# Under-floor inspection crawler

## Who needs it and why
Home inspectors must look under floors and into attics that are too low, dirty or unsafe to enter. They need a small radio-controlled tracked robot with a camera and lights.

## What it must do
- Send live video to the operator and record at 1080p. The view and its light tilt from at least 20° down to 60° up.
- Carry 2.3 kg on its deck.
- Reach 0.35 m/s on a level floor with a full battery.
- Climb a 20° slope with the payload, turn on the spot and cross a 38 mm timber.
- Run for 2 hours on one battery.
- Hold control and video over 100 m in the open.

## Limits
- Robot at most 350 mm long, 270 wide and 190 high, and 5 kg with battery.
- At least 20 mm of clearance under the hull.

## Abuse and surroundings
- Dragged or lifted out by its grip: 190 N rearward.
- Landing on its back: 120 N from above. Rolling over: 60 N sideways. The camera stays clear of the floor in both.
- Camera head driven into something: 30 N.
- -10 to 50 °C, with dust, mud and splashes, but no immersion.

## Must fit
- The 20 V slide-on tool battery that inspectors own: tongue 44 mm wide and 11 deep, 51 over the rails, four contacts 9 apart.
- Two optional 3/8 inch anti-flip bars at the rear.
- A standard two-stick handset and a 7-inch monitor, carried as one unit, with 20 mm free above the sticks for the thumbs.

## Business
- 150 a year, built to order.
- A mid-priced professional tool: cost matters, but a robot stuck under a house costs more.
- Serviceable with hand tools. Processes and suppliers are open.

The designer's answer:

## What the crawl space asks of the machine

I allow 4.1 kg for the robot with its battery. With 2.3 kg on deck it weighs 6.4 × 9.81 = 63 N. The hard cases are the loaded 20° slope, turning on the spot, landing off a timber, and being dragged out.

## Design decisions

1. **The hull sits between two long track loops.** A 156 × 244 mm tub reaches 8.5 mm in under each track's inner edge. This gives room for the motors at an overall width of 241 mm. A hull wholly between the tracks would be at most 139 mm wide. The price is that the tracks must come off before the deck can lift.

2. **The motors lie in opposite corners.** Each gear motor is 38 + 52 = 90 mm long. Two end to end need 180 mm, and the tub is 150 wide inside. So the left track is driven at the rear and the right one at the front.

3. **Twelve teeth at 24 mm pitch.** One turn moves the track 288 mm, so 90 rpm on a full pack gives 0.43 m/s. The pitch radius is 45.8 mm.
   - Slope: 63 × sin 20° / 2 × 0.0458 = 0.49 N m a side. If the track's skid carries the weight at a friction of 0.3, it adds 31.5 × 0.3 × 0.0458 = 0.43 N m. The total of 0.92 compares with 1.2 rated.
   - Turning, at an assumed floor friction of 0.6 with the weight on the wheels: 0.6 × 63 × 0.102 / 0.19 × 0.0458 = 0.93 N m a side.

4. **Thin wheels and a stiff belt.** The wheels are 6 mm HDPE, running between side plates 8 mm apart that keep debris out. A wide rim would need a wider gap. Instead, a 1.5 mm steel wire crosses the 51 mm rubber belt between each two holes and carries its width on the narrow rim. A polyester band holds the pitch.

5. **A skid instead of road wheels.** An HDPE skid sits 0.8 mm above the lower run and carries it over pipes. Sprung rollers would ride better, but they add bearings in the dirt. The skid costs drag.

6. **A bearing beside each drive wheel.** The track is set to 20 N, so at rated pull its two runs together load the wheel with 40 N. A quarter of the weight adds 16 N at right angles, so 43 N in all. With a plain output bearing, a gearbox of this size takes about 30 N. A 25 × 32 × 4 ball bearing in a cup on the wall stands 6 mm from the wheel's middle, about 16 mm outside the gearbox's own bearing. The gearbox then takes 43 × 6/16 = 16 N, or 17 N with the payload over the nose. But a landing of five times the loaded weight on one drive wheel sends 315 × 6/16 = 118 N into it. So the gear motor is one whose output shaft runs in ball bearings and takes 140 N, which costs more. There are 19 mm between the left motor's tags and the main switch, so one 5 mm longer still fits.

7. **The idler is set from outside.** Its M6 bolt slides in a slot, 6 mm out to tension the track and 8 mm in to shed it. At 3 N m the bolt pulls about 3 / (0.2 × 0.006) = 2,500 N. Two faces at a friction of 0.15 hold 750 N, against 2 × 79 = 158 N of track pull at a stall. A hardened stainless sleeve carries the bush, because its wall is only 0.9 mm. Inside the hull, a cap is glued over each nut plate and its travel, because the plate laps the slot's end by only 1 mm.

8. **The camera tilts and the robot does the panning.** Turning on the spot replaces a pan axis. The tilt runs from 24° down to 70° up, with stops 2° beyond. The head weighs about 0.12 kg. Even if all of it sat at the lamps, 54 mm out, it would need 0.06 N m, against 0.16 steady from the servo. A slipping horn lets go at 0.3 N m, so a blow swings the head onto its stops and spares the gears.

9. **Two hoops guard the head.** They are 6.35 mm stainless rod with their tops at 171 mm. The camera's highest sweep is 160 mm.
   - From above: at most 120 × 81/4 = 2,430 N mm on a section modulus of 25 mm³, or 97 MPa.
   - Sideways: 60 × 75 / 25 = 180 MPa even if one leg takes it all, under the yield of 304 at about 205.

10. **The battery slides down a 12° dock.** Its latch drops into a drained well. The contact block floats 0.3 mm and follows the pack, so the rails take the knocks and the blades don't. Blade tails and solder joints are potted.

11. **Electronics.** A 15 A link guards the pack's leads, and a 7.5 A fuse guards the board. Both motors stalled draw 6 A. Each motor has a self-resetting fuse that holds 0.9 A and trips at 1.8 A. The board cuts every rail under 14.7 V, because the pack relies on its tool for protection. Control and video share one upright antenna on the deck, clear of the metal hull.

## Making 150 a year

- **Tub, deck, tilt parts, monitor bracket:** 5052 sheet, laser-cut and bent where needed. The tub's bends need relief slots, and its corners are sealed afterwards.
- **Wheels, skids, deflectors:** HDPE plate, each milled in one set-up, so all features open to one face.
- **Hubs, cups, posts:** 6061 bar, turned, with the critical bores cut in one chucking.
- **Cage feet, bar sockets, lamp holder:** milled 6061.
- **Hoops and grip:** bent from rod, 304 stainless and 6061. The grip must be bent soft and then hardened to T6, because T6 rod cracks at its 12 mm radius.
- **Idler sleeves, pivot screw:** turned stainless.
- **Gasket, camera pad, felt washers, brass contact blades:** laser-cut flat.
- **Dock, camera holder and slot caps:** PA12 powder prints. The undercuts of the first two would need costly mould slides at this volume, and 300 caps a year don't pay for a mould.
- **Track:** the one part with its own mould, in four segments whose pins form the holes and locate the band.
- **Bought:** gear motors, bearings, bushes, servo, camera, lamps, driver, radio parts, battery, handset and monitor.

## Assembly, cables and service

1. Press nuts and standoffs into the tub, seal it, and fit the handle.
2. Fit the nut plates and glue a cap over each, with the seam sealant run round its outside only: the plate slides 0.3 mm from the cap's walls and must stay free. Fit motors, cups, felt washers and hubs. The set screw is tightened through a hole under each cup.
3. Add inner deflectors with skids, then wheels and idlers, then outer deflectors.
4. Fit the switch, then lower in the electronics on their plate.
5. Build the deck aside, with dock, cage feet and camera head. Leads pass slit grommets with a cable tie below each.
6. Lay the gasket, plug in and screw down the deck. Slack loops let it lift 80 mm later.
7. Roll on the tracks, pull each idler out with 40 N and tighten its bolt. Fit camera, hoops and battery.

To open the hull, slacken two bolts, take off the tracks and undo four screws.

## Check against the brief

- **Size:** met, 314 × 241 × 171 mm over handle, tracks and hoops, within 350 × 270 × 190.
- **Mass:** met, 4.1 kg of the 5 allowed.
- **Clearance:** met, 25 mm against 20.
- **Speed:** 0.43 m/s by gearing on a full pack; to be tested under load.
- **Slope and turning:** within rated torque by calculation; grip and scrub to be tested. At a friction of 0.8, turning passes the rated torque slightly, and with it the 0.9 A that a motor's fuse holds; the maker must confirm the motor's short-time torque.
- **38 mm timber:** lower than the 51 mm axle; to be tested. A landing of five times the loaded weight on one drive wheel sends about 118 N into the gearbox, which takes 140.
- **Payload:** missed. The drive is sized for 2.3 kg, but the free deck at the nose is small and lies under the camera, so the load must be low. Only 28 × 139 mm of it stays clear of the tilting head, and there 2.3 kg would stand about 75 mm high even in steel, above the lens. The buyer must say what the load is, so that a tray clear of the view can be worked out, and then tested.
- **Run time:** 54 Wh / 18 W = 3.0 h with the 3 Ah pack; to be tested. At -10 °C a pack gives about a fifth less, or 2.4 h. A 2 Ah pack fits the same rails, but its 36 Wh would give 2.0 h with no reserve, and 1.6 h in the cold, so the buyer must say which packs the inspectors own.
- **Tilt:** met, 24° down and 70° up, for 20° and 60°.
- **1080p and live video:** met by the bought camera and transmitter.
- **Radio range:** to be tested.
- **Grip, 190 N:** met by calculation. The 8 mm bar sees at most 190 × 72/4 / 50 = 68 MPa, and 6061-T6 yields at about 240. The pull acts 50 mm above the tub's floor, so the rear wall sees about 190 × 50 / 150 = 63 MPa if 100 mm of its width shares it, under the 160 of 5052-H32.
- **Landing on its back and rolling over:** met by calculation, 97 and 180 MPa, with 11 mm left over the camera and 22 mm beside the lamps.
- **Blow on the head:** stops and slipping horn provided; to be tested.
- **Temperature:** missed at 50 °C by the motor fuses; the rest is to be tested. The idler has no spring, so track tension is estimated to go from 3 N at -10 °C to 37 N at 50 °C. In the heat the gearbox then carries about 29 N of its 140. But at 50 °C a motor's fuse holds about a quarter less, 0.68 A, and the loaded slope draws 0.9 × 0.92 / 1.2 = 0.69 A. A fuse that holds more, yet still opens in a stall, must be chosen.
- **Dust and splashes:** missed at the camera and the main switch; the rest is to be tested. The nut plates alone would cover the idler slots without sealing them, so the glued caps keep what comes through out of the hull. The servo sits in the open and is a splash-proof one. The camera's card slot and grille are open, though, and the main switch has no boot: both must be covered.
- **Battery and anti-flip bars:** met, with 0.3 mm of play a side on the rails and 9.8 mm sockets for the bars.
- **Thumb room:** met, about 25 mm from the stick tops to the monitor's bracket, against 20. The bracket clamps monitor and handset into one unit.
- **Hand tools:** met, though the tracks must come off first.
- **Cost:** not costed; parts, mould and labour must be priced before release. The track mould serves only 300 tracks a year.

## Open points

The model that follows doesn't have this yet:
- Place for the load: release waits for the buyer's answer.
- Motor fuses for the heat.
- Splash cover for the camera and boot for the main switch.

design.py (build123d, millimetres) builds the pieces and their assembly, and ends with product, the parts list, where each made piece names the folder of its shop programs. Its other words: bodies: what moves as one, the first standing still; joins: how the copies of a body hold; joints: a tree, each at 0 in the pose drawn; after: joints that move first; holds_by: the pair that keeps a setting, or hand, or load; stops: copies that meet at the end of a range; couples: gears, screws, belts and cables; rolls: how it runs on the floor; cables: drawn only; order: each copy with the way it comes from, and how far; show: about six seconds of the product at work; comes_out: pulls right out; along: threaded on before the wire is fixed; beside: lies by the product; in_place: wound, tied or threaded where it sits; carries: the load of its use; yearly: how many are made in a year; spec: the ratings, loads, sizes and flows of such a product; drives: what moves each axis; tools: tool points with their payload. Part 1 of 4:

FILE: design.py
"""Tracked crawl-space inspection robot with its radio and monitor. The nose points to -y; the robot's left side is +x."""

import math

from build123d import *


# Tracks and wheels
PITCH, LINKS, TEETH = 24, 29, 12
TRACK_W, TRACK_X, BELT, TRACK_HOLE = 51, 95, 3.5, 11
CLEAT_H, CLEAT_T, CLEAT_AHEAD, CLEAT_BAR, CLEAT_TIP, CLEAT_DRAFT = 3.5, 3.4, 13.5, 12, 24, 12
CROWN_FLAT, CROWN_EDGE = 15, 1
CORD_T, CORD_COVER = 0.6, 1.5  # a band of polyester cord on the pitch line, with rubber over its edges; it stretches as the wheels grow in the heat
CROSS_WIRE = 1.5  # a steel wire between each two holes keeps the band flat on the narrow wheels
PITCH_R = TEETH * PITCH / (2 * math.pi)
RIM_R, TREAD_R = PITCH_R - BELT / 2, PITCH_R + BELT / 2
WHEELBASE = (LINKS - TEETH) * PITCH / 2
AXLE_Y, AXLE_Z = WHEELBASE / 2, TREAD_R + CLEAT_H
TOOTH_LEAD = math.degrees(AXLE_Y % PITCH / PITCH_R)  # from the top of a wheel to the tooth in the last hole of the run
DRIVE_TURN, IDLER_TURN = 270 + TOOTH_LEAD, 90 - TOOTH_LEAD
WHEEL_T, WHEEL_BORE, HUB_PCD = 6, 10.1, 16
WHEEL_HOLE = 3.1  # close on the screws, whose shanks drive the wheel
TOOTH_W, TOOTH_H, TOOTH_TIP_R, TOOTH_ROOT_R = 7.2, 4.8, 1, 2.2
WHEEL_IN, WHEEL_OUT = TRACK_X - WHEEL_T / 2, TRACK_X + WHEEL_T / 2
HUB_D, HUB_L, SPIGOT_D, SPIGOT_L, SET_SCREW_AT, LEAD_IN = 24, 11, 10, 3, 7, 0.4
HUB_RECESS, HUB_RECESS_L, RECESS_MOUTH = 6.4, 1, 7
HUB_SHOULDER, HUB_SHOULDER_T, HUB_NOSE, HUB_NOSE_L, HUB_RAMP = 27, 1, 12, 1.5, 1
BEARING_BORE, BEARING_D, BEARING_W, BEARING_SPLIT = 25, 32, 4, 27.6  # ball bearing 6705
CUP_D, CUP_FLOOR, CUP_SPIGOT, CUP_SPIGOT_L, KEY_HOLE = 36, 2, 21, 2.8, 3.5
BUSH_BORE, BUSH_D, BUSH_L, BUSH_FLANGE, END_PLAY = 8, 10, 20, (14, 1), 0.2
SLEEVE_D, SLEEVE_BORE, SLEEVE_FLANGE, SLEEVE_FLANGE_T, SLEEVE_CHAMFER = 7.96, 6.2, 19, 1.8, 0.2
SLEEVE_L = BUSH_L + 2 * END_PLAY
FELT_D, FELT_BORE, FELT_T = 17, 6.2, 4
GUARD_T, GUARD_R, GUARD_GAP, OUTER_WINDOW, INNER_WINDOW, WINDOW_SLOT = 3, 41, 8, 48, 40, 2
GUARD_SCREW_Y, GUARD_SCREW_Z = 42, 27
GUARD_IN, GUARD_OUT = TRACK_X - GUARD_GAP / 2 - GUARD_T, TRACK_X + GUARD_GAP / 2 + GUARD_T
SKID_GAP, SKID_SOLE, SKID_TIP, SKID_RISE, SKID_NOSE_R = 0.8, 50, 66, 1.5, 2  # the skid between the deflectors
SKID_WAIST, SKID_TOP, SKID_TIE_HOLE = (37, -10), 6, 6.5
SKID_POSTS, SKID_BORE, SKID_POCKET, SKID_POCKET_DEPTH = [(-26, -6), (26, -6)], 10, 16, 4.2
POST_D, POST_PILOT, POST_PILOT_L = 19, 9.9, GUARD_T + GUARD_GAP - SKID_POCKET_DEPTH

# Screw holes
CLEAR = {2: 2.2, 3: 3.4, 4: 4.5, 5: 5.5, 6: 6.6}
CLINCH_HOLE = {3: 4.2, 4: 5.4, 5: 6.4, 6: 8.7}
INSERT_D = {4: 5}
SINK_CROSS, SINK_SOCKET, HEAD_CROSS = 6.3, 6.7, 5.6  # countersinks for M3 to ISO 7046 and ISO 10642, and the rim of the first's head
THREAD_PITCH = {2: 0.4, 2.5: 0.45, 3: 0.5, 4: 0.7, 5: 0.8, 6: 1}

# Hull
HULL_W, HULL_L, FLOOR_Z, DECK_TOP, HULL_T = 156, 244, 25, 75, 3
HULL_BEND, CORNER_GAP, RELIEF = 4, 0.4, 1.5
GASKET_T, GASKET_SET, GASKET_W, SHIM_BORE, SHIM_D = 1.5, 1, 6, 4, 8
DECK_Z = DECK_TOP - HULL_T
RIM_Z = DECK_Z - GASKET_SET
WALL_OUT, WALL_IN = HULL_W / 2, HULL_W / 2 - HULL_T
END_OUT, END_IN = HULL_L / 2, HULL_L / 2 - HULL_T
FLANGE_X, FLANGE_Y, FLANGE_SLOT = 56.5, 84.5, 3
SLACK_TRAVEL, TAKE_UP = 8, 6  # the idler moves in to shed the track, and out to tension it
NUT_PLATE, NUT_PLATE_END, GUIDE_AT, GUIDE_D, GUIDE_L = (52, 18), 10.5, 24, 4, 15
CAP_WALL, CAP_NUT_AT, CAP_NUT_DEPTH = 1.5, 14.5, 9.5  # the cap over a nut plate is deeper where the axle's nut and bolt travel
DECK_SCREWS = [(x, y) for x in (-62.5, 62.5) for y in (-77, 77)]
HANDLE_D, HANDLE_X, HANDLE_Z = 8, 36, 65.5
HANDLE_STUB, HANDLE_SLOPE, HANDLE_REACH, HANDLE_R, HANDLE_THREAD, HANDLE_DRILL = 13, 27, 24, 12, 8.5, 10
SWITCH_X, SWITCH_Z, SWITCH_HOLE, SWITCH_THROW = -49, 51, 12.2, 10
SWITCH_CASE, SWITCH_BUSH, SWITCH_PIVOT, SWITCH_TAGS = (29, 17.5, 20), 12, 7.8, (-9.5, 0)
LABEL_T, SWITCH_PLATE = 1, (17, 30)
NAME_PLATE, NAME_Z, NAME_SCREW_X = (54, 26), 51, 22
BREATHERS, BREATHER_D, BREATHER_L, BREATHER_BORE = [(-36, 42), (-36, 46.5)], 4, 6, 2
BREATHER_HOLE = 2.5

# Gear motors, in opposite corners
GEARBOX_D, GEARBOX_L, CAN_D, CAN_L = 32, 38, 31, 52
MOTOR_BOSS, MOTOR_BOSS_H, MOTOR_PCD, MOTOR_THREAD = 18, 2.5, 26, 6
SHAFT_D, SHAFT_L, SHAFT_FLAT, SHAFT_FLAT_L, SHAFT_PLAY, MOTOR_TAG = 6, 20, 2.5, 13, 0.01, 10
PTC, PTC_X, PTC_LEG, PTC_LEG_D = (7.4, 7.6, 3), -9.5, 2.5, 0.6  # a self-resetting fuse on each motor's end cap

# Roll cage and sockets for the anti-flip bars
HOOP_D, HOOP_SPAN, HOOP_H, HOOP_CORNER, HOOP_R = 6.35, 81, 89.5, 17, 10
CAGE_X, CAGE_Y = 49, -44.5
FOOT_W, FOOT_L, FOOT_H, FOOT_FLOOR, FOOT_SCREW_Y, FOOT_CLAMP_Z = 18, 101, 18, 3, 25, 10
FOOT_CORNER, FOOT_EDGE, FOOT_SINK, GROOVE_X, GROOVE_L, GROOVE_W, GROOVE_DEPTH = 5, 1, 10, 4, 56, 2.5, 0.8
HOOP_SOCKET, FOOT_THREAD = 6.5, 8.5
HOOP_SLOT = 8  # the rear socket is a slot along the bar, which takes the scatter of the bent hoop's span
DIMPLE_D, DIMPLE_DEPTH, DIMPLE_CONE, DIMPLE_SEAT = 5.5, 0.4, 1.65, 0.85
MOUNT_X, MOUNT_Y, MOUNT_W, MOUNT_L, MOUNT_H, MOUNT_FLAT, MOUNT_TOE, MOUNT_EDGE = 56, 121, 14, 37, 20, 14, 3, 0.5
SOCKET_D, SOCKET_Z, SOCKET_DEPTH = 9.8, 9, 12  # takes 3/8 inch bar
MOUNT_SCREWS, MOUNT_THREAD, TAP_ROOM = (-17.5, -26.5), 6.2, 1.2

# Battery dock and the 20 V slide-on pack; the pack's sizes run along the sloping rails
DOCK_SLOPE, RAIL_Y, RAIL_Z = 12, 30, 21.5
DOCK_W, DOCK_FRONT, DOCK_REAR, DOCK_PEAK = 68, 24, 119, 88
BASE_W, BASE_FRONT, BASE_REAR, BASE_T = 84, 19, 122, 3
DOCK_SCREWS = [(x, y) for x in (-28, 28) for y in (44, 98)]
WELL_W, WELL_FRONT, SCALLOP_R, SCALLOP_H, DOCK_PAD, DOCK_PAD_AT = 40, 23, 15.5, 22, (40, 14), 9
DOCK_BLEND, SKIRT, SKIRT_Y, TERRACES = 1.5, 4, (74, 96), [(99, 25), (102, 22.5), (106, 22), (107.5, 20), (112, 19.5)]
LIP_STEP, LIP_STEP_DEPTH, LIP_NOTCHES, LIP_NOTCH, BLOCK_CHEEK = 5, 0.6, [(36, 44), (48, 54)], (1.5, 3), (2.5, 3)
MOUTH_W, MOUTH_FLARE, LIP_LEAD, LIP_RISE, RAIL_LEAD = 59, 16, 7, 2, 2
DOCK_GROMMET_Y, DOCK_GROMMET_H, DOCK_GROMMET_PCD, WEEP = 76, 4.5, 5, 1.5
POT_W, POT_END, POT_DEPTH, POT_WALL, POT_ROOF = 36, 31, 5, 1.2, 1.8  # the cup under the contact block
LINK_D, LINK_L, LINK_AT, LINK_LEG, LINK_LEG_D = 3.6, 10, 20, 3, 0.8  # the fusible link in it
PACK_LEADS = {0: (2, 180), 1: (1.2, 90), 3: (2, 0)}  # plus, thermistor and minus by blade: the lead's diameter, and its angle in the grommet
TONGUE_W, TONGUE_H, RAIL_W, RAIL_T, TONGUE_NOSE, SLIDE_PLAY = 44, 11, 51, 6, 20, 0.3
BLOCK_W, BLOCK_FRONT, BLOCK_L, BLOCK_FOOT, BLOCK_WING = 40, 6, 9, 3, 3
BLADE_X, BLADE_T, BLADE_FRONT, BLADE_L, POTTING = (-13.5, -4.5, 4.5, 13.5), 0.8, 9, 21, 0.4
BLADE_TOP, BLADE_H, BLADE_TAIL, BLADE_TAIL_W = -3, 6, 15, 4
CATCH_AT, CATCH_H, LATCH_W, LATCH_TRAVEL = 62, 3, 20, 4
PACK_W, PACK_FRONT, PACK_SHOULDER, PACK_NOSE, PACK_SEAM, PACK_H = 73, -9, 83, 93, 18, 28
ANTENNA_AT, ANTENNA_D, ANTENNA_H, GLAND_D, GLAND_AF = (47, 66), 7, 57, 12, 15
SEAL_D, SEAL_L, SEAL_Z, SEAL_GRIP = 9.8, 9, 6, 0.4

# Camera tilt; the cradle's sizes are taken from the pivot, with the camera level
TILT_Y, TILT_Z, TILT_DOWN, TILT_UP = -34, 98, 24, 70
THIN_T, THIN_BEND = 2, 2
CHEEK_X, CHEEK_FRONT, CHEEK_REAR, CHEEK_H, CHEEK_CORNER = 28, -36, 16, 42, 10
TILT_SCREWS = [(x, y) for x in (-15, 15) for y in (-28, 10)]
GROMMET_AT, GROMMET_HOLE, GROMMET_D, GROMMET_H, GROMMET_PCD = (2, 2), 16, 21, 2, 7  # the deck's hole passes the plugs
CAMERA_LEAD, SERVO_LEAD, LAMP_LEAD = 2.5, 1.3, 1
THIN_LEADS = {90: SERVO_LEAD, 18: LAMP_LEAD, -54: LAMP_LEAD, 162: LAMP_LEAD, 234: LAMP_LEAD}  # at their angles round the camera's lead
TIE_BORE, DOCK_TIE_BORE, TIE_W, TIE_T, TIE_Z, DOCK_TIE_Z = 5.2, 4.2, 2.5, 1, DECK_Z - 10, DECK_Z - 8
SERVO_L, SERVO_W, SERVO_UP, SERVO_DOWN, SERVO_AXIS = 32.4, 16.8, 8, 23, 8.2
SERVO_EARS, SERVO_HOLES, EAR_T, COLLAR_H, SPLINE_D, SPLINE_H, HORN_ARM = 47, 41, 2.5, 1.6, 5.9, 3.8, 11
SERVO_X, SERVO_MID = -8, SERVO_AXIS - SERVO_L / 2
SAVER_D, SAVER_L, SAVER_HUB, SAVER_FLOOR, HORN_T = 16, 8, 9, 2, 2
SPLINE_TOP, HORN_TOP = SERVO_UP + COLLAR_H + SPLINE_H, CHEEK_X - THIN_T + SERVO_X
OVER_TILT, TOE_R, FRONT_TOE, REAR_TOE, LEG_HEEL = 2, 2, -18, 12.5, (4, -8)  # the toes meet the base so far before and behind the pivot
CRADLE_TOP, CRADLE_LEG_X, CRADLE_REAR, CRADLE_FRONT = 12.5, 21, 17, -49
CRADLE_TAB, CRADLE_TAB_END, CRADLE_NOSE_W, CRADLE_NOSE_L = 8.5, -4.5, 31, 12
HOLDER_SCREWS = [(-11, -44.5), (11, -44.5)]
CAMERA_SCREWS = [(5, -30), (5, 12.5)]
PIVOT_BUSH, PIVOT_D, PIVOT_L, PIVOT_CHAMFER = 6, 2.96, 4.5, 0.3
PIVOT_THREAD, PIVOT_THREAD_L, PIVOT_SLOT = 4, 11, 1
HOLDER_T, HOLDER_WALL, CLIP_Y, CLIP_W, CLIP_Z, CLIP_SLOT, BARB = 3, 1.5, 6, 12, 29, 1, 0.8
CAMERA_PLAY, PAD, PAD_Y = 0.3, (24, 20), -2
CAMERA_W, CAMERA_H, CAMERA_REAR, CAMERA_FRONT, LENS_D, LENS_L = 38, 21, 16, -38, 19, 12
HOLDER_TOP = CRADLE_TOP + HOLDER_T
CAMERA_Z = HOLDER_TOP + CAMERA_PLAY
LENS_Z = CAMERA_Z + CAMERA_H / 2
PLUG_X, PLUG_Z, PLUG_L, LEAD_TIE = 10, 31, 14, (-14, 22.5, 14)
LAMP_X, LAMP_Z, LAMP_Y, LAMP_RING, LAMP_RING_L, LAMP_D, LAMP_NUT_T = 23.5, 20, -49.5, 12, 9.5, 8, 2
LAMP_BORE, LAMP_WEB, LAMP_BLEND = 8.2, 25, 3.2

# Electronics
TRAY, TRAY_SCREWS, POST_H = (106, 166), [(x, y) for x in (-46, 46) for y in (-77, 77)], 8
TRAY_Z = FLOOR_Z + POST_H
BOARD, BOARD_T, BOARD_Y = (100, 68), 1.6, 35
BOARD_HOLES = [(x, y) for x in (-45.5, 45.5) for y in (-29.5, 29.5)]
BOARD_Z = TRAY_Z + POST_H
SOCKETS = {"supply": (-33.5, 27), "switch": (-44, -1), "drive": (-34, -27.5), "pulses": (-17, -28), "receiver": (2, -28), "video": (22, -28), "servo": (34, -28), "camera": (44, -15), "left lamp": (44, -2), "right lamp": (44, 8)}
DRIVER, DRIVER_AT = (45, 40), (-27, -42)
DRIVER_HOLES = [(x, y) for x in (-19, 19) for y in (-9, 9)]
DRIVER_TERMINALS = [5 * k - 12.5 for k in range(6)]
RECEIVER, RECEIVER_AT = (26, 47, 15), (13, -45)
SENDER, SENDER_AT = (22, 38, 9), (40, -45)
DIPLEXER, DIPLEXER_AT = (20, 12, 8), (22, -76)

# Radio and monitor, which lie to the robot's left
RADIO_AT, RADIO_TURN = (284, -18), -4
RADIO_W, RADIO_FRONT, RADIO_REAR, RADIO_H, CASE_WALL = 164, -97, 55, 40, 1.6
STICK_X, GIMBAL_D, PANEL, PANEL_Y, DISPLAY = 51, 54, (124, 54), -65, (65, 35)
GRIP_Y, GRIP_Z, GRIP_BAR, GRIP_H = 86, 16, 10, 8
CLAMP_X, CLAMP_SPAN, CLAMP_PLATE = 22, 12, (12, 22)
MONITOR_Y, MONITOR_Z, MONITOR_SLOPE = 38, 125, 12
MONITOR_W, MONITOR_TOP, MONITOR_BOTTOM, MONITOR_T, SCREEN = 188, 53, -77, 21, (154, 87)
AERIAL_X, AERIAL_BASE, AERIAL_L, TRIPOD_D, MONITOR_MID = 58.5, 32, 158, 6.35, -12
SMA_D, SMA_L, SMA_PITCH = 6.35, 6, 0.706
BRACKET_W, BRACKET_LIP, BRACKET_FOOT, BRACKET_FORK = 96, 21, 5, (20, 35)

UP = (Align.CENTER, Align.CENTER, Align.MIN)
DOWN = (Align.CENTER, Align.CENTER, Align.MAX)
RAILS = Pos(0, RAIL_Y, RAIL_Z) * Rot(DOCK_SLOPE, 0, 0)
SCREEN_PLANE = Pos(0, MONITOR_Y, MONITOR_Z) * Rot(MONITOR_SLOPE, 0, 0)


def slab(xs, ys, zs):
    """A box between two values on each axis."""
    return Solid.make_box(*(abs(b - a) for a, b in (xs, ys, zs)), Plane((min(xs), min(ys), min(zs))))


def facing(point, way):
    """A place whose z points that way."""
    return Plane(point, x_dir=(0, 1, 0) if way[0] else (1, 0, 0), z_dir=way).location


# ---------------------------------------------------------------- tracks and wheels

def track_place(links):
    """The place so many links round the loop from the middle of the upper run; its y points outward."""
    run, s = divmod(AXLE_Y + links * PITCH, LINKS * PITCH / 2)
    along, round_wheel = min(s, WHEELBASE), max(s - WHEELBASE, 0)
    return Rot(0, 0, 180 * run) * Pos(along - AXLE_Y, 0, 0) * Rot(0, 0, -math.degrees(round_wheel / PITCH_R))


HOLE_PLACES = [track_place(k) * Pos(0, PITCH_R, 0) * Rot(90, 0, 0) for k in range(LINKS)]


def cord_band():
    width = TRACK_W - 2 * CORD_COVER
    with BuildPart() as band:
        with BuildSketch():
            SlotCenterToCenter(WHEELBASE, 2 * PITCH_R + CORD_T)
            SlotCenterToCenter(WHEELBASE, 2 * PITCH_R - CORD_T, mode=Mode.SUBTRACT)
        extrude(amount=width / 2, both=True)
        with Locations(*[track_place(k + 0.5) * Pos(0, PITCH_R, 0) for k in range(LINKS)]):
            Cylinder(CROSS_WIRE / 2, width)
    return band.part


def make_track_cord():
    with BuildPart() as cord:
        add(cord_band())
        with Locations(*HOLE_PLACES):
            Cylinder(TRACK_HOLE / 2, 2 * BELT, mode=Mode.SUBTRACT)
    return cord.part


def make_track():
    """With the room that its band of cord takes."""
    wing = CLEAT_TIP - CLEAT_BAR
    inner_bar, rear = CLEAT_BAR - CLEAT_T * math.tan(math.pi / 8), CLEAT_T - CLEAT_AHEAD
    half = [(-CLEAT_AHEAD, CLEAT_BAR), (wing - CLEAT_AHEAD, CLEAT_TIP), (rear + CLEAT_TIP - inner_bar, CLEAT_TIP), (rear, inner_bar)]
    with BuildPart() as cleat:  # a chevron with a straight middle
        with BuildSketch(Plane.ZX.offset(TREAD_R + CLEAT_H + 0.2)):
            Polygon(*[(z, x) for x, z in half[::-1]], *[(-z, x) for x, z in half], align=None)
        extrude(amount=CLEAT_H + 2.2, dir=(0, -1, 0), taper=-CLEAT_DRAFT)
    with BuildPart() as crown:  # the chevrons fall away toward the edges
        with BuildSketch(Plane.YZ.offset(AXLE_Y)) as section:
            with BuildLine():
                edge, top = TREAD_R + CROWN_EDGE, TREAD_R + CLEAT_H
                Polyline((edge, TRACK_W / 2), (RIM_R, TRACK_W / 2), (RIM_R, -TRACK_W / 2), (edge, -TRACK_W / 2))
                TangentArc((top, -CROWN_FLAT), (edge, -TRACK_W / 2), tangent=(0, -1))
                Line((top, -CROWN_FLAT), (top, CROWN_FLAT))
                TangentArc((top, CROWN_FLAT), (edge, TRACK_W / 2), tangent=(0, 1))
            make_face()
        revolve(section.sketch, Axis((AXLE_Y, 0, 0), (0, 0, -1)), 180)
        extrude(section.sketch, WHEELBASE, dir=(-1, 0, 0))
        add(crown.part, rotation=(0, 0, 180))
    with BuildPart() as belt:
        with Locations(*[track_place(k) for k in range(LINKS)]):
            add(cleat.part)
        add(crown.part, mode=Mode.INTERSECT)
        with BuildSketch():
            SlotCenterToCenter(WHEELBASE, 2 * TREAD_R)
            SlotCenterToCenter(WHEELBASE, 2 * RIM_R, mode=Mode.SUBTRACT)
        extrude(amount=TRACK_W / 2, both=True)
        add(cord_band(), mode=Mode.SUBTRACT)
        with Locations(*HOLE_PLACES):
            Cylinder(TRACK_HOLE / 2, 2 * BELT, mode=Mode.SUBTRACT)
    return belt.part


def wheel_outline():
    with BuildSketch() as outline:
        Circle(RIM_R)
        foot = math.sqrt(RIM_R**2 - (TOOTH_W / 2) ** 2)
        with PolarLocations(0, TEETH):
            Polygon((foot - 1, 0), (foot, -TOOTH_W / 2), (RIM_R + TOOTH_H, 0), (foot, TOOTH_W / 2), align=None)
        corners = lambda radius: [v for v in outline.vertices() if abs(math.hypot(v.X, v.Y) - radius) < 0.01]
        fillet(corners(RIM_R), TOOTH_ROOT_R)
        fillet(corners(RIM_R + TOOTH_H), TOOTH_TIP_R)
    return outline.sketch


def hub_holes():
    return PolarLocations(HUB_PCD / 2, 4, 45)


def make_wheel():
    with BuildPart() as wheel:
        extrude(wheel_outline(), -WHEEL_T)
        Hole(WHEEL_BORE / 2)
        with hub_holes():  # the countersinks stop short of the bore
            CounterSinkHole(WHEEL_HOLE / 2, HEAD_CROSS / 2, counter_sink_angle=90)
    return wheel.part


def shaft_section():
    with BuildSketch() as section:
        Circle(SHAFT_D / 2)
        split(bisect_by=Plane.YZ.offset(SHAFT_FLAT), keep=Keep.BOTTOM)
    return section.sketch


def make_drive_hub():
    with BuildPart() as hub:
        Cylinder(HUB_NOSE / 2, HUB_L, align=DOWN)  # the nose passes between the heads of the motor's screws
        Cylinder(HUB_D / 2, HUB_L - HUB_NOSE_L, align=DOWN)
        Cylinder(BEARING_BORE / 2, HUB_SHOULDER_T + BEARING_W, align=DOWN)  # k5 for the bearing's inner ring
        with Locations((0, 0, -HUB_SHOULDER_T - BEARING_W)):
            Cone(HUB_D / 2, BEARING_BORE / 2, HUB_RAMP, align=DOWN)
        Cylinder(HUB_SHOULDER / 2, HUB_SHOULDER_T, align=DOWN)
        Cylinder(SPIGOT_D / 2, SPIGOT_L, align=UP)
        rims = hub.edges().filter_by(GeomType.CIRCLE)
        chamfer([rims.filter_by(lambda e: abs(2 * e.radius - d) < 0.01).sort_by(Axis.Z)[end] for d, end in ((HUB_NOSE, 0), (HUB_D, 0), (SPIGOT_D, -1))], LEAD_IN)
        extrude(shaft_section(), HUB_L, both=True, mode=Mode.SUBTRACT)  # broached to the gearbox shaft; the flat carries the torque
        with Locations((0, 0, SPIGOT_L)):
            Cone(0, SHAFT_D / 2 + LEAD_IN, SHAFT_D / 2 + LEAD_IN, align=DOWN, mode=Mode.SUBTRACT)
        with Locations(facing((0, 0, -HUB_L), (0, 0, -1))):  # the recess's floor stops on the end of the shaft's flat
            CounterSinkHole(HUB_RECESS / 2, RECESS_MOUTH / 2, HUB_RECESS_L, 90)
        with hub_holes():
            Hole(3 / 2)
        with Locations(facing((0, 0, -SET_SCREW_AT), (1, 0, 0))):
            Cylinder(3 / 2, HUB_D, align=UP, mode=Mode.SUBTRACT)
    return hub.part


MOTOR_HOLES = [(p.position.X, p.position.Y) for p in PolarLocations(MOTOR_PCD / 2, 4, 45)]
CUP_L = WHEEL_IN - HUB_SHOULDER_T - WALL_OUT
KEY_WAY = Rot(0, 0, DRIVE_TURN) * facing((CUP_D / 2, 0, WHEEL_IN - SET_SCREW_AT - WALL_OUT), (1, 0, 0))


def make_bearing_cup():
    """Stands on the wall under the motor's screws, centred on the gearbox's boss, and holds the hub's bearing 6 mm from the wheel's middle."""
    with BuildPart() as cup:
        Cylinder(CUP_D / 2, CUP_L, align=UP)
        Cylinder(CUP_SPIGOT / 2, CUP_SPIGOT_L, align=DOWN)
        Hole(MOTOR_BOSS / 2)  # H7
        with Locations((0, 0, CUP_L)):
            Hole(BEARING_D / 2, CUP_L - CUP_FLOOR)  # H7; the outer ring floats, since the shaft locates the hub
        rims = cup.edges().filter_by(GeomType.CIRCLE).group_by(Axis.Z)
        chamfer(rims[0] + rims[-1], LEAD_IN)
        with Locations(*MOTOR_HOLES):
            Hole(CLEAR[3] / 2)
        with Locations(KEY_WAY):  # underneath: the key reaches the set screw through it, and water drains
            Hole(KEY_HOLE / 2, CUP_D / 4)
    return cup.part


def make_idler_hub():
    with BuildPart() as hub:
        Cylinder(HUB_D / 2, HUB_L, align=DOWN)
        Hole(BUSH_D / 2)  # reamed H7 for the bush
        chamfer(hub.edges().filter_by(GeomType.CIRCLE), LEAD_IN)
        with hub_holes():
            Hole(3 / 2)
    return hub.part


def make_idler_sleeve():
    with BuildPart() as sleeve:
        Cylinder(SLEEVE_FLANGE / 2, SLEEVE_FLANGE_T, align=DOWN)
        Cylinder(SLEEVE_D / 2, SLEEVE_L, align=UP)
        chamfer(sleeve.edges().group_by(Axis.Z)[-1], SLEEVE_CHAMFER)
        Hole(SLEEVE_BORE / 2)
    return sleeve.part


def make_felt_washer():
    return make_ring(FELT_BORE, FELT_D, FELT_T)


GUARD_TIES = [(y, z) for y in (-GUARD_SCREW_Y, GUARD_SCREW_Y) for z in (-GUARD_SCREW_Z, 0, GUARD_SCREW_Z)]
SKID_TIES = [(y, z) for y, z in GUARD_TIES if z < 0]


def deflector_outline(window, slot=0):
    with BuildSketch() as outline:
        SlotCenterToCenter(WHEELBASE, 2 * GUARD_R)
        with Locations((-AXLE_Y, 0), (AXLE_Y, 0)):
            Circle(window / 2, mode=Mode.SUBTRACT)
        if slot:  # room for the idler's hub when it is slackened
            with Locations((slot / 2 - AXLE_Y, 0)):
                SlotCenterToCenter(slot, window, mode=Mode.SUBTRACT)
    return outline.sketch


def deflector(outline):
    with BuildPart() as plate:
        extrude(outline, -GUARD_T)
        with Locations(*GUARD_TIES):
            CounterSinkHole(CLEAR[3] / 2, SINK_CROSS / 2, counter_sink_angle=90)
    return plate.part


def make_outer_deflector():
    return deflector(deflector_outline(OUTER_WINDOW))


INNER_POSTS = [(y, -z) for y, z in SKID_POSTS]  # the inner plate lies face down


def make_inner_deflector():
    with BuildPart() as plate:
        add(deflector(deflector_outline(INNER_WINDOW, WINDOW_SLOT)))
        with Locations(*INNER_POSTS):
            Hole(SKID_BORE / 2)
    return plate.part


def skid_outline():
    sole = SKID_GAP - RIM_R
    half = [(SKID_SOLE, sole), (SKID_TIP, sole + SKID_RISE), SKID_WAIST, (SKID_WAIST[0], SKID_TOP)]
    with BuildSketch() as outline:  # its flanks clear the teeth of the slackened idler
        Polygon(*half, *[(-y, z) for y, z in half[::-1]], align=None)
        fillet(outline.vertices().filter_by(lambda v: abs(v.X) > SKID_SOLE + 1), SKID_NOSE_R)
        fillet(outline.vertices().filter_by(lambda v: v.Y > SKID_WAIST[1] - 1), 2 * SKID_NOSE_R)
    return outline.sketch


def make_skid():
    """Carries the lower run between the wheels when the robot crosses a pipe or a sill."""
    with BuildPart() as skid:
        extrude(skid_outline(), -GUARD_GAP)
        with Locations(*SKID_POSTS):
            CounterBoreHole(SKID_BORE / 2, SKID_POCKET / 2, SKID_POCKET_DEPTH)
        with Locations(*SKID_TIES):
            Hole(SKID_TIE_HOLE / 2)
    return skid.part


POST_L = GUARD_IN - WALL_OUT


def make_skid_post():
    """Its screw clamps it to the wall, metal on metal; the skid and the inner deflector sit on its pilot."""
    with BuildPart() as post:
        Cylinder(POST_D / 2, POST_L, align=DOWN)
        Cylinder(POST_PILOT / 2, POST_PILOT_L, align=UP)
        chamfer(post.edges().group_by(Axis.Z)[-1], LEAD_IN)
        Hole(CLEAR[5] / 2)
    return post.part


def nut_plate_outline():
    with BuildSketch() as outline:
        with Locations((NUT_PLATE[0] / 2 - NUT_PLATE_END, 0)):
            RectangleRounded(*NUT_PLATE, 3)
        Circle(CLINCH_HOLE[6] / 2, mode=Mode.SUBTRACT)
        with Locations((GUIDE_AT, 0)):
            Circle(GUIDE_D / 2, mode=Mode.SUBTRACT)
    return outline.sketch


def make_nut_plate():
    """Slides inside the wall and covers its slots; it holds the axle's nut, so that the track is set from outside."""
    with BuildPart() as plate:
        extrude(nut_plate_outline(), -HULL_T)
    return plate.part


def make_slot_cap():
    """Glued inside the wall over the nut plate and its travel; its open end is sealed against the hull's end wall."""
    end, side = AXLE_Y - END_IN, NUT_PLATE[1] / 2 + SLIDE_PLAY
    rooms = [(NUT_PLATE[0] - NUT_PLATE_END + SLACK_TRAVEL + SLIDE_PLAY, HULL_T + SLIDE_PLAY), (CAP_NUT_AT, CAP_NUT_DEPTH)]
    with BuildPart() as cap:
        for length, depth in rooms:
            add(slab((end, length + CAP_WALL), (-side - CAP_WALL, side + CAP_WALL), (-depth - CAP_WALL, 0)))
        for length, depth in rooms:
            add(slab((end, length), (-side, side), (-depth, 0)), mode=Mode.SUBTRACT)
    return cap.part


# ---------------------------------------------------------------- hull

def side_wall_holes():
    """Across the left wall, from the middle at the height of the axles; the right wall has them turned end for end."""
    with BuildSketch() as holes:
        with Locations((AXLE_Y, 0)):
            Circle(CUP_SPIGOT / 2 + 0.15)
            for turn in (45, -45):  # the screws' holes run into the spigot's
                SlotCenterToCenter(MOTOR_PCD, CLEAR[3], rotation=turn)
        with Locations(((SLACK_TRAVEL - TAKE_UP) / 2 - AXLE_Y, 0)):
            SlotCenterToCenter(SLACK_TRAVEL + TAKE_UP, CLEAR[6])
            with Locations((GUIDE_AT, 0)):
                SlotCenterToCenter(SLACK_TRAVEL + TAKE_UP, CLEAR[GUIDE_D])
        with Locations(*SKID_POSTS):
            Circle(CLINCH_HOLE[5] / 2)
    return holes.sketch


def channel(width, height, thickness, bend):
    """The section of a sheet bent round all four corners, standing on y = 0."""
    with BuildSketch() as section:
        with Locations((0, height / 2)):
            RectangleRounded(width, height, bend + thickness)
            RectangleRounded(width - 2 * thickness, height - 2 * thickness, bend, mode=Mode.SUBTRACT)
    return section.sketch


def make_tub():
    corner, depth = HULL_BEND + HULL_T, RIM_Z - FLOOR_Z
    wall_foot, wall_end = FLOOR_Z + corner + RELIEF, END_IN - CORNER_GAP
    with BuildPart() as tub:
        extrude(Plane.XZ * Pos(0, FLOOR_Z) * channel(HULL_W, depth, HULL_T, HULL_BEND), END_OUT - corner - RELIEF, both=True)
        extrude(Plane.YZ * Pos(0, FLOOR_Z) * channel(HULL_L, 2 * depth, HULL_T, HULL_BEND), WALL_OUT - corner - RELIEF, both=True)
        add(slab((-HULL_W, HULL_W), (-HULL_L, HULL_L), (RIM_Z, RIM_Z + 2 * depth)), mode=Mode.SUBTRACT)
        add(slab((-FLANGE_X, FLANGE_X), (-END_IN, END_IN), (RIM_Z - HULL_T, RIM_Z)), mode=Mode.SUBTRACT)
        for end in (-1, 1):  # the flanges stop short of the motors; the walls run on into the corners
            add(slab((-WALL_OUT, WALL_OUT), (end * FLANGE_Y, end * END_IN), (RIM_Z - corner - RELIEF, RIM_Z)), mode=Mode.SUBTRACT)
            add(slab((-WALL_OUT, WALL_OUT), (end * END_IN, end * END_OUT), (wall_foot, RIM_Z)))
            for side in (-1, 1):
                add(slab((side * WALL_IN, side * WALL_OUT), (end * (FLANGE_Y + FLANGE_SLOT), end * wall_end), (wall_foot, RIM_Z)))
        for turn in (0, 180):
            extrude(Rot(0, 0, turn) * facing((WALL_IN, 0, AXLE_Z), (1, 0, 0)) * side_wall_holes(), HULL_T, mode=Mode.SUBTRACT)
        with Locations(*[(x, y, RIM_Z) for x, y in DECK_SCREWS], *[(x, y, FLOOR_Z + HULL_T) for x, y in TRAY_SCREWS]):
            Hole(CLINCH_HOLE[3] / 2, HULL_T)
        with BuildSketch(Plane.XZ.offset(-END_OUT)):
            with Locations((-HANDLE_X, HANDLE_Z), (HANDLE_X, HANDLE_Z)):
                Circle(CLEAR[4] / 2)
            with Locations((SWITCH_X, SWITCH_Z)):
                Circle(SWITCH_HOLE / 2)
            with Locations((-NAME_SCREW_X, NAME_Z), (NAME_SCREW_X, NAME_Z)):
                Circle(2.5 / 2)
            with Locations(*BREATHERS):
                Circle(BREATHER_HOLE / 2)
        extrude(amount=HULL_T, mode=Mode.SUBTRACT)
    return tub.part


def make_motor_corner_sealant():
    """Fills the bend relief and the seam of a corner, flush with the outside."""
    corner = HULL_BEND + HULL_T
    with BuildPart() as sealant:
        add(slab((WALL_OUT - corner - RELIEF, WALL_OUT), (END_OUT - corner - RELIEF, END_OUT), (FLOOR_Z, FLOOR_Z + corner + RELIEF)))
        foot = sealant.edges().group_by(Axis.Z)[0]
        fillet([foot.sort_by(Axis.X)[-1], foot.sort_by(Axis.Y)[-1]], corner)
        add(slab((WALL_IN, WALL_OUT), (END_IN - CORNER_GAP, END_IN), (FLOOR_Z + corner, RIM_Z)))
    return sealant.part


def make_idler_corner_sealant():
    with BuildPart() as sealant:
        add(make_motor_corner_sealant())
        mirror(about=Plane.XZ, mode=Mode.REPLACE)
    return sealant.part


def make_slot_sealant():
    """Fills the slot at a flange's end, and carries the gasket from the flange to the wall."""
    corner = HULL_BEND + HULL_T
    with BuildPart() as sealant:
        add(slab((WALL_OUT - corner - HULL_T, WALL_OUT), (-FLANGE_SLOT / 2, FLANGE_SLOT / 2), (RIM_Z - corner - RELIEF, RIM_Z)))
    return sealant.part


FOOT_SCREWS = [(x, CAGE_Y + y) for x in (-CAGE_X, CAGE_X) for y in (-FOOT_SCREW_Y, FOOT_SCREW_Y)]
REAR_SCREWS = [(x, MOUNT_Y + y) for x in (-MOUNT_X, MOUNT_X) for y in MOUNT_SCREWS]
BRACKET_SCREWS = [(x, TILT_Y + y) for x, y in TILT_SCREWS]


def deck_outline():
    with BuildSketch() as outline:
        RectangleRounded(HULL_W, HULL_L, 1.5)
        for places, size in ((DECK_SCREWS, CLEAR[3]), (FOOT_SCREWS + REAR_SCREWS + DOCK_SCREWS, CLEAR[4]), (BRACKET_SCREWS, CLINCH_HOLE[3]),
                             ([ANTENNA_AT], GLAND_D + 0.3), ([(GROMMET_AT[0], TILT_Y + GROMMET_AT[1]), (0, DOCK_GROMMET_Y)], GROMMET_HOLE)):
            with Locations(*places):
                Circle(size / 2, mode=Mode.SUBTRACT)
    return outline.sketch


def make_deck():
    with BuildPart() as deck:
        extrude(deck_outline(), -HULL_T)
        with Locations(*DECK_SCREWS):
            CounterSinkHole(CLEAR[3] / 2, SINK_SOCKET / 2, counter_sink_angle=90)
    return deck.part


def gasket_outline():
    with BuildSketch() as outline:
        RectangleRounded(HULL_W, HULL_L, 1.5)
        RectangleRounded(HULL_W - 2 * GASKET_W, HULL_L - 2 * GASKET_W, 3, mode=Mode.SUBTRACT)
        with GridLocations(FLANGE_X + WALL_OUT, 1, 2, 1):  # it is squeezed on the flats of the flanges
            RectangleRounded(WALL_OUT - FLANGE_X - 1, 2 * (FLANGE_Y + FLANGE_SLOT), 3)
        with Locations(*DECK_SCREWS):  # a shim in each hole takes the screw's force
            Circle(SHIM_D / 2, mode=Mode.SUBTRACT)
    return outline.sketch


def make_deck_gasket():
    with BuildPart() as gasket:
        extrude(gasket_outline(), GASKET_T)
    return gasket.part


def rod(corners, diameter, radius):
    """A rod bent through the corners."""
    with BuildPart() as bent:
        with BuildLine() as path:
            FilletPolyline(*corners, radius=radius)
        with BuildSketch(Plane(corners[0], z_dir=Vector(corners[1]) - Vector(corners[0]))):
            Circle(diameter / 2)
        sweep(path=path.wire())
    return bent.part


def handle_corners():
    slope = math.radians(HANDLE_SLOPE)
    arm = [(0, 0), (HANDLE_STUB, 0), (HANDLE_STUB + HANDLE_REACH * math.cos(slope), HANDLE_REACH * math.sin(slope))]
    return [(-HANDLE_X, y, z) for y, z in arm] + [(HANDLE_X, y, z) for y, z in arm[::-1]]


def make_handle():
    with BuildPart() as handle:
        add(rod(handle_corners(), HANDLE_D, HANDLE_R))
        with Locations(*[facing((x, 0, 0), (0, 1, 0)) for x in (-HANDLE_X, HANDLE_X)]):
            Cylinder(4 / 2, HANDLE_THREAD, align=UP, mode=Mode.SUBTRACT)
            Cylinder(3.3 / 2, HANDLE_DRILL, align=UP, mode=Mode.SUBTRACT)
    return handle.part


def name_plate_outline():
    with BuildSketch() as outline:
        RectangleRounded(*NAME_PLATE, 3)
        with Locations((-NAME_SCREW_X, 0), (NAME_SCREW_X, 0)):
            Circle(2.9 / 2, mode=Mode.SUBTRACT)
    return outline.sketch


def make_name_plate():
    with BuildPart() as plate:
        extrude(name_plate_outline(), LABEL_T)
    return plate.part


def switch_plate_outline():
    with BuildSketch() as outline:
        RectangleRounded(*SWITCH_PLATE, 2)
        Circle(SWITCH_HOLE / 2, mode=Mode.SUBTRACT)
    return outline.sketch


def make_switch_plate():
    with BuildPart() as plate:
        extrude(switch_plate_outline(), LABEL_T)
    return plate.part


# ---------------------------------------------------------------- roll cage and rear mounts

def tapped_hole(d, length):
    """A blind thread from z = 0 down, with room under it for the tap."""
    Cylinder(d / 2, length, align=DOWN, mode=Mode.SUBTRACT)
    Cylinder((d - THREAD_PITCH[d]) / 2, length + TAP_ROOM, align=DOWN, mode=Mode.SUBTRACT)


def hoop_corners():
    leg = [(HOOP_SPAN / 2, 0), (HOOP_SPAN / 2, HOOP_H - HOOP_CORNER), (HOOP_SPAN / 2 - HOOP_CORNER, HOOP_H)]
    return [(0, -y, z) for y, z in leg] + [(0, y, z) for y, z in leg[::-1]]


DIMPLE_AT = (0, -(HOOP_SPAN + HOOP_D) / 2, FOOT_CLAMP_Z - FOOT_FLOOR)


def make_hoop():
    with BuildPart() as hoop:
        add(rod(hoop_corners(), HOOP_D, HOOP_R))
        chamfer(hoop.edges().group_by(Axis.Z)[0], 0.5)
        with Locations(facing(DIMPLE_AT, (0, -1, 0)) * Pos(0, 0, -DIMPLE_DEPTH)):  # the cage screw's tip locks the hoop in its foot
            Cylinder(DIMPLE_D / 2, HOOP_D, align=UP, mode=Mode.SUBTRACT)
            Cone(0, DIMPLE_D / 2, DIMPLE_CONE, align=DOWN, mode=Mode.SUBTRACT)
    return hoop.part


def foot_outline():
    with BuildSketch() as outline:
        RectangleRounded(FOOT_W, FOOT_L, FOOT_CORNER)
    return outline.sketch


def slot_outline():
    with BuildSketch() as outline:
        with Locations((0, HOOP_SPAN / 2)):
            SlotOverall(HOOP_SLOT, HOOP_SOCKET, rotation=90)
    return outline.sketch


def make_cage_foot():
    """The cage screw's thread is cut in the bar itself, so that its force closes in metal round the hoop's leg."""
    with BuildPart() as foot:
        extrude(foot_outline(), FOOT_H)
        fillet(foot.edges().group_by(Axis.Z)[-1], FOOT_EDGE)
        with BuildSketch(Plane.XY.offset(FOOT_H)):
            with Locations((-GROOVE_X, 0), (GROOVE_X, 0)):
                SlotOverall(GROOVE_L, GROOVE_W, rotation=90)
        extrude(amount=-GROOVE_DEPTH, mode=Mode.SUBTRACT)
        with Locations((0, -HOOP_SPAN / 2, FOOT_H), (0, HOOP_SPAN / 2, FOOT_H)):
            CounterSinkHole(HOOP_SOCKET / 2, FOOT_SINK / 2, FOOT_H - FOOT_FLOOR, 120)
        extrude(Plane.XY.offset(FOOT_FLOOR) * slot_outline(), FOOT_H - FOOT_FLOOR, mode=Mode.SUBTRACT)
        with Locations(*[facing((0, y, 0), (0, 0, -1)) for y in (-FOOT_SCREW_Y, FOOT_SCREW_Y)]):
            tapped_hole(4, FOOT_THREAD)
        with Locations(facing((0, -FOOT_L / 2, FOOT_CLAMP_Z), (0, -1, 0))):
            Hole(5 / 2, (FOOT_L - HOOP_SPAN) / 2)
    return foot.part


def mount_outline():
    with BuildSketch() as outline:
        Polygon((-MOUNT_L, 0), (0, 0), (0, MOUNT_H), (-MOUNT_FLAT, MOUNT_H), (-MOUNT_L, MOUNT_TOE), align=None)
        fillet(outline.vertices(), 2 * MOUNT_EDGE)
    return outline.sketch


def make_rear_mount():
    with BuildPart() as mount:
        extrude(Plane.YZ * mount_outline(), MOUNT_W / 2, both=True)
        sides = mount.edges().group_by(Axis.X)
        chamfer(sides[0] + sides[-1], MOUNT_EDGE)
        with Locations(facing((0, 0, SOCKET_Z), (0, 1, 0))):
            Hole(SOCKET_D / 2, SOCKET_DEPTH)
        with Locations((0, -MOUNT_FLAT / 2, MOUNT_H)):
            Hole(6 / 2, MOUNT_H - SOCKET_Z)  # tapped for the screw that clamps the bar
        with Locations(*[facing((0, y, 0), (0, 0, -1)) for y in MOUNT_SCREWS]):
            tapped_hole(4, MOUNT_THREAD)
    return mount.part


# ---------------------------------------------------------------- battery dock

POT_TOP = -TONGUE_H - SLIDE_PLAY - BLOCK_FOOT
LEAD_Z = POT_TOP - LINK_D / 2 - POTTING
LEAD_X = {k: BLADE_X[k] + (BLADE_T + size) / 2 if k else BLADE_X[k] - (BLADE_T + LINK_LEG_D) / 2 for k, (size, _) in PACK_LEADS.items()}  # beside each tail
LEAD_START = {k: BLADE_FRONT + BLADE_TAIL_W / 2 if k else LINK_AT + LINK_L / 2 + LINK_LEG for k in PACK_LEADS}  # the plus lead begins on the link


def make_dock_base():
    with BuildPart() as base:
        with BuildSketch():
            with Locations((0, (BASE_FRONT + BASE_REAR) / 2)):
                RectangleRounded(BASE_W, BASE_REAR - BASE_FRONT, 24)
        extrude(amount=BASE_T)
        chamfer(base.edges().group_by(Axis.Z)[-1], 1)
        add(slab((-WEEP, WEEP), (DOCK_GROMMET_Y, BASE_REAR), (0, 1)), mode=Mode.SUBTRACT)  # drains the gap round the grommet
        with BuildSketch():
            with Locations((0, DOCK_GROMMET_Y)):
                Circle(GROMMET_D / 2 + SLIDE_PLAY)
            with Locations(*DOCK_SCREWS):
                Circle(CLEAR[4] / 2)
            with Locations(ANTENNA_AT):
                Circle(10)
        extrude(amount=2 * HULL_T, both=True, mode=Mode.SUBTRACT)
    return base.part

def make_left_dock_half():
    half, floor = DOCK_W / 2, -TONGUE_H - SLIDE_PLAY
    tongue, groove, lip_z, lip_end = TONGUE_W / 2 + SLIDE_PLAY, RAIL_W / 2 + SLIDE_PLAY, RAIL_T - TONGUE_H + SLIDE_PLAY, CATCH_AT - 4
    top = lambda y: (y, RAIL_Z + (y - RAIL_Y) * math.tan(math.radians(DOCK_SLOPE)))
    heel = Vector(0, DOCK_REAR, BASE_T + 3)
    up_rear = (Vector(0, *top(DOCK_PEAK + 10)) - heel).normalized()
    with BuildPart() as dock:
        with BuildSketch(Plane.YZ) as profile:
            Polygon((DOCK_FRONT, BASE_T), (DOCK_REAR, BASE_T), (DOCK_REAR, BASE_T + 3), top(DOCK_PEAK + 10), top(DOCK_FRONT), align=None)
            fillet(profile.vertices().sort_by(Axis.Y)[-1], 14)
            chamfer(profile.vertices().group_by(Axis.X)[0].sort_by(Axis.Y)[-1], 3)
        extrude(amount=half)
        with BuildSketch() as plan:
            Polygon((0, DOCK_FRONT), (half - 13, DOCK_FRONT), (half, DOCK_FRONT + 12), (half, DOCK_REAR - 9), (half - 12, DOCK_REAR), (0, DOCK_REAR), align=None)
            fillet(plan.vertices().filter_by(lambda v: v.X > 1), 6)
        extrude(amount=2 * RAIL_Z, mode=Mode.INTERSECT)
        sides = dock.faces().filter_by(lambda f: f.normal_at().X > 0.01)
        rim = [e for e in sides.edges() if sum(e in f.edges() for f in sides) == 1 and (e @ 0 - e @ 1).Y and e.center().Z > BASE_T + 1]
        fillet(rim, DOCK_BLEND)
        with BuildSketch(Plane.XZ.offset(-SKIRT_Y[0])):  # the skirt behind the gland
            Polygon((half, BASE_T), (half + SKIRT, BASE_T), (half, BASE_T + SKIRT), align=None)
        extrude(amount=SKIRT_Y[0] - SKIRT_Y[1])
        with BuildSketch(Plane.YZ.offset(half)):  # grip ribs
            for y, low, high in ((41, 8, 20), (46, 8, 21), (51, 8, 22), (84, 7, 28), (93, 6, 27), (102, 6, 17)):
                with Locations((y, (low + high) / 2)):
                    SlotOverall(high - low, 1.8, rotation=90)
        extrude(amount=0.8)
        with BuildSketch(Plane(facing(heel + up_rear * DOCK_PAD_AT, (0, up_rear.Z, -up_rear.Y)))):  # bevelled pad for the label
            Rectangle(*DOCK_PAD)
        extrude(amount=1, taper=45)
        with BuildSketch(Plane.YZ):  # the rear face steps down from the mouth
            Polygon(*TERRACES, (TERRACES[-1][0], 2 * RAIL_Z), (TERRACES[0][0], 2 * RAIL_Z), align=None)
        extrude(amount=TONGUE_W / 2, mode=Mode.SUBTRACT)
        with Locations((*ANTENNA_AT, SCALLOP_H)):  # the waist beside the gland
            Cylinder(SCALLOP_R, SCALLOP_H, align=DOWN, mode=Mode.SUBTRACT)
        add(slab((-half, 0.3), (DOCK_FRONT, BASE_REAR), (BASE_T, 2 * RAIL_Z)), mode=Mode.SUBTRACT)  # the seam between the halves
        add(slab((0, WEEP), (DOCK_FRONT, RAIL_Y + 2 * WELL_FRONT), (BASE_T, BASE_T + WEEP)), mode=Mode.SUBTRACT)  # drains the well and the contacts
        with BuildSketch(Plane(RAILS).offset(floor)):  # the channel for the pack's tongue, with tapered lips and a flared mouth
            Polygon((0, TONGUE_NOSE), (tongue, TONGUE_NOSE), (tongue, lip_end - LIP_LEAD), (groove, lip_end), (groove, CATCH_AT),
                    (MOUTH_W / 2, CATCH_AT + MOUTH_FLARE), (MOUTH_W / 2, PACK_NOSE), (0, PACK_NOSE), align=None)
        extrude(amount=1 - floor, mode=Mode.SUBTRACT)
        with BuildSketch(Plane(RAILS * Plane.YZ.location)):  # the groove for the pack's rail opens upward at its end
            Polygon((TONGUE_NOSE, floor), (lip_end, floor), (lip_end, lip_z + LIP_RISE), (lip_end - LIP_LEAD, lip_z), (TONGUE_NOSE, lip_z), align=None)
        extrude(amount=groove, mode=Mode.SUBTRACT)
        with Locations(RAILS):
            add(slab((0, tongue + LIP_STEP), (TONGUE_NOSE - 2, lip_end), (-LIP_STEP_DEPTH, 1)), mode=Mode.SUBTRACT)  # the step along the lip, and its notches
            for notch in LIP_NOTCHES:
                add(slab((0, tongue + LIP_NOTCH[0]), notch, (-LIP_NOTCH[1], 1)), mode=Mode.SUBTRACT)
            add(slab((0, WELL_W / 2), (WELL_FRONT, CATCH_AT + SLIDE_PLAY), (-2 * RAIL_Z, floor)), mode=Mode.SUBTRACT)  # the well; the latch drops in just in front of its rear wall
            add(slab((0, BLOCK_W / 2 + SLIDE_PLAY), (BLOCK_FRONT - SLIDE_PLAY, TONGUE_NOSE), (floor, 1)), mode=Mode.SUBTRACT)  # the contact block floats, and follows the pack
            add(slab((0, BLOCK_W / 2 + BLOCK_WING + SLIDE_PLAY), (BLOCK_FRONT - SLIDE_PLAY, TONGUE_NOSE + SLIDE_PLAY), (floor - BLOCK_FOOT, floor + SLIDE_PLAY)), mode=Mode.SUBTRACT)
            add(slab((0, POT_W / 2 + 2 * SLIDE_PLAY), (BLOCK_FRONT - SLIDE_PLAY, WELL_FRONT), (-2 * RAIL_Z, floor)), mode=Mode.SUBTRACT)  # room for the block's cup
        with Locations(*[facing((x, y, BASE_T), (0, 0, -1)) for x, y in DOCK_SCREWS if x > 0]):
            Hole(INSERT_D[4] / 2, 7)  # for a heat-set insert
    return dock.part


def make_right_dock_half():
    with BuildPart() as dock:
        add(make_left_dock_half())
        mirror(about=Plane.YZ, mode=Mode.REPLACE)
    return dock.part


def pot_room():
    return slab((POT_WALL - POT_W / 2, POT_W / 2 - POT_WALL), (BLOCK_FRONT + POT_WALL, POT_END - POT_WALL), (POT_TOP - POT_DEPTH, POT_TOP))


def lead_ways():
    """The room of the three leads, from their joints out through the cup's rear wall."""
    with BuildPart() as ways:
        for k, (size, _) in PACK_LEADS.items():
            with Locations(facing((LEAD_X[k], LEAD_START[k], LEAD_Z), (0, 1, 0))):
                Cylinder(size / 2, POT_END, align=UP)
    return ways.part


def make_contact_block():
    """The cup under its foot is filled with the block upside down on the bench, before it goes into the dock."""
    floor = -TONGUE_H - SLIDE_PLAY
    with BuildPart() as block:
        add(slab((-BLOCK_W / 2, BLOCK_W / 2), (BLOCK_FRONT, BLOCK_FRONT + BLOCK_L + BLOCK_CHEEK[1]), (floor, -0.5)))
        add(slab((BLOCK_CHEEK[0] - BLOCK_W / 2, BLOCK_W / 2 - BLOCK_CHEEK[0]), (BLOCK_FRONT + BLOCK_L, TONGUE_NOSE), (floor, 0)), mode=Mode.SUBTRACT)  # leaves a cheek each side of the blades
        chamfer(block.edges().group_by(Axis.Z)[-1], 0.5)
        add(slab((-BLOCK_W / 2 - BLOCK_WING, BLOCK_W / 2 + BLOCK_WING), (BLOCK_FRONT, TONGUE_NOSE), (floor - BLOCK_FOOT, floor)))
        add(slab((-POT_W / 2, POT_W / 2), (BLOCK_FRONT, POT_END), (POT_TOP - POT_DEPTH, POT_TOP + POT_ROOF)))
        add(pot_room(), mode=Mode.SUBTRACT)
        add(lead_ways(), mode=Mode.SUBTRACT)
        with Locations(*[(x, 0, 0) for x in BLADE_X]):
            slot = (-BLADE_T / 2, BLADE_T / 2 + POTTING)  # the blade lies against one wall, and the resin fills the rest
            add(slab(slot, (BLADE_FRONT - POTTING, TONGUE_NOSE), (BLADE_TOP - BLADE_H, 0)), mode=Mode.SUBTRACT)
            add(slab(slot, (BLADE_FRONT - POTTING, BLADE_FRONT + BLADE_TAIL_W + POTTING), (-BLADE_TAIL, 0)), mode=Mode.SUBTRACT)
    return block.part


def blade_outline():
    with BuildSketch() as outline:
        Polygon((0, 0), (0, -BLADE_TAIL), (BLADE_TAIL_W, -BLADE_TAIL), (BLADE_TAIL_W, -BLADE_H), (BLADE_L, -BLADE_H), (BLADE_L, 0), align=None)
        fillet(outline.vertices().group_by(Axis.X)[-1], 2)
        with Locations((BLADE_TAIL_W / 2, BLADE_TAIL_W / 2 - BLADE_TAIL)):
            Circle(0.9, mode=Mode.SUBTRACT)  # solder eye
    return outline.sketch


def make_contact_blade():
    with BuildPart() as blade:
        extrude(blade_outline(), BLADE_T)
    return blade.part


BLADE_PLACES = [facing((x - BLADE_T / 2, BLADE_FRONT, BLADE_TOP), (1, 0, 0)) for x in BLADE_X]
LINK_PLACE = facing((LEAD_X[0], LINK_AT, LEAD_Z), (0, 1, 0))


def make_fusible_link():
    """One leg is soldered to the tail of the plus blade, and the red lead to the other."""
    with BuildPart() as link:
        Cylinder(LINK_D / 2, LINK_L)
        fillet(link.edges().filter_by(GeomType.CIRCLE), 0.5)
        with Locations((0, 0, LINK_L / 2 + LINK_LEG)):
            Cylinder(LINK_LEG_D / 2, LEAD_START[0] - BLADE_FRONT, align=DOWN)
    return link.part


def make_dock_sealant():
    """Covers the blades' tails, the link and all solder joints, and floats with the block."""
    with BuildPart() as sealant:
        add(pot_room())
        with Locations(*BLADE_PLACES):
            add(slab((0, BLADE_TAIL_W), (-BLADE_TAIL, 0), (0, BLADE_T)), mode=Mode.SUBTRACT)
        add(LINK_PLACE * make_fusible_link(), mode=Mode.SUBTRACT)
        add(lead_ways(), mode=Mode.SUBTRACT)
    return sealant.part


# ---------------------------------------------------------------- camera tilt

def cheek_outline(foot):
    """One cheek from the height foot up."""
    with BuildSketch() as outline:
        Polygon((CHEEK_FRONT, foot), (CHEEK_REAR, foot), (CHEEK_REAR, CHEEK_H), (CHEEK_FRONT, CHEEK_H), align=None)
        chamfer(outline.vertices().group_by(Axis.Y)[-1], CHEEK_CORNER)
    return outline.sketch


PIVOT_H = TILT_Z - DECK_TOP
CHEEK_HOLES = {1: [(0, CLINCH_HOLE[4])], -1: [(-HORN_ARM, CLEAR[2]), (HORN_ARM, CLEAR[2])]}
TILT_FLOOR_HOLES = [(x, y, CLEAR[3]) for x, y in TILT_SCREWS] + [(*GROMMET_AT, GROMMET_D + 1)]


def make_tilt_base():
    with BuildPart() as base:
        extrude(Plane.XZ * channel(2 * CHEEK_X, 2 * CHEEK_H, THIN_T, THIN_BEND), -CHEEK_FRONT, both=True)
        extrude(Plane.YZ * cheek_outline(0), CHEEK_X, both=True, mode=Mode.INTERSECT)
        for side, holes in CHEEK_HOLES.items():
            for y, size in holes:
                with Locations(facing((side * CHEEK_X, y, PIVOT_H), (side, 0, 0))):
                    Hole(size / 2, THIN_T)
        for x, y, size in TILT_FLOOR_HOLES:
            with Locations((x, y, THIN_T)):
                Hole(size / 2, THIN_T)
    return base.part


EAR_Y = (SERVO_MID - SERVO_HOLES / 2, SERVO_MID + SERVO_HOLES / 2)
TAB_Y = [(SERVO_MID - SERVO_L / 2 - 0.3 - CRADLE_TAB, SERVO_MID - SERVO_L / 2 - 0.3), (CRADLE_REAR - CRADLE_TAB, CRADLE_REAR)]
BEND_IN = THIN_T + THIN_BEND


def cradle_top_outline():
    """The flat top between the bends, with a relief beside each leg."""
    with BuildSketch() as outline:
        left, right, nose = SERVO_X + BEND_IN + 1, CRADLE_LEG_X - BEND_IN - 1, CRADLE_FRONT + CRADLE_NOSE_L
        Polygon((left, nose), (-CRADLE_NOSE_W / 2, nose), (-CRADLE_NOSE_W / 2, CRADLE_FRONT), (right, CRADLE_FRONT), (right, CRADLE_REAR), (left, CRADLE_REAR), align=None)
        fillet(outline.vertices().filter_by(lambda v: v.Y == CRADLE_FRONT or v.X < left), 2)
        with Locations(*HOLDER_SCREWS, *CAMERA_SCREWS):
            Circle(CLINCH_HOLE[3] / 2, mode=Mode.SUBTRACT)
    return outline.sketch


def toe_centre(y, tilt):
    """The middle of a toe that stands on the base's floor at y when the camera is tilted so far down."""
    return Vector(y, THIN_T + TOE_R - PIVOT_H).rotate(Axis.Z, -tilt)


TOES = toe_centre(FRONT_TOE, TILT_DOWN + OVER_TILT), toe_centre(REAR_TOE, -TILT_UP - OVER_TILT)
LEG_FRONT = TOES[0].X - TOE_R
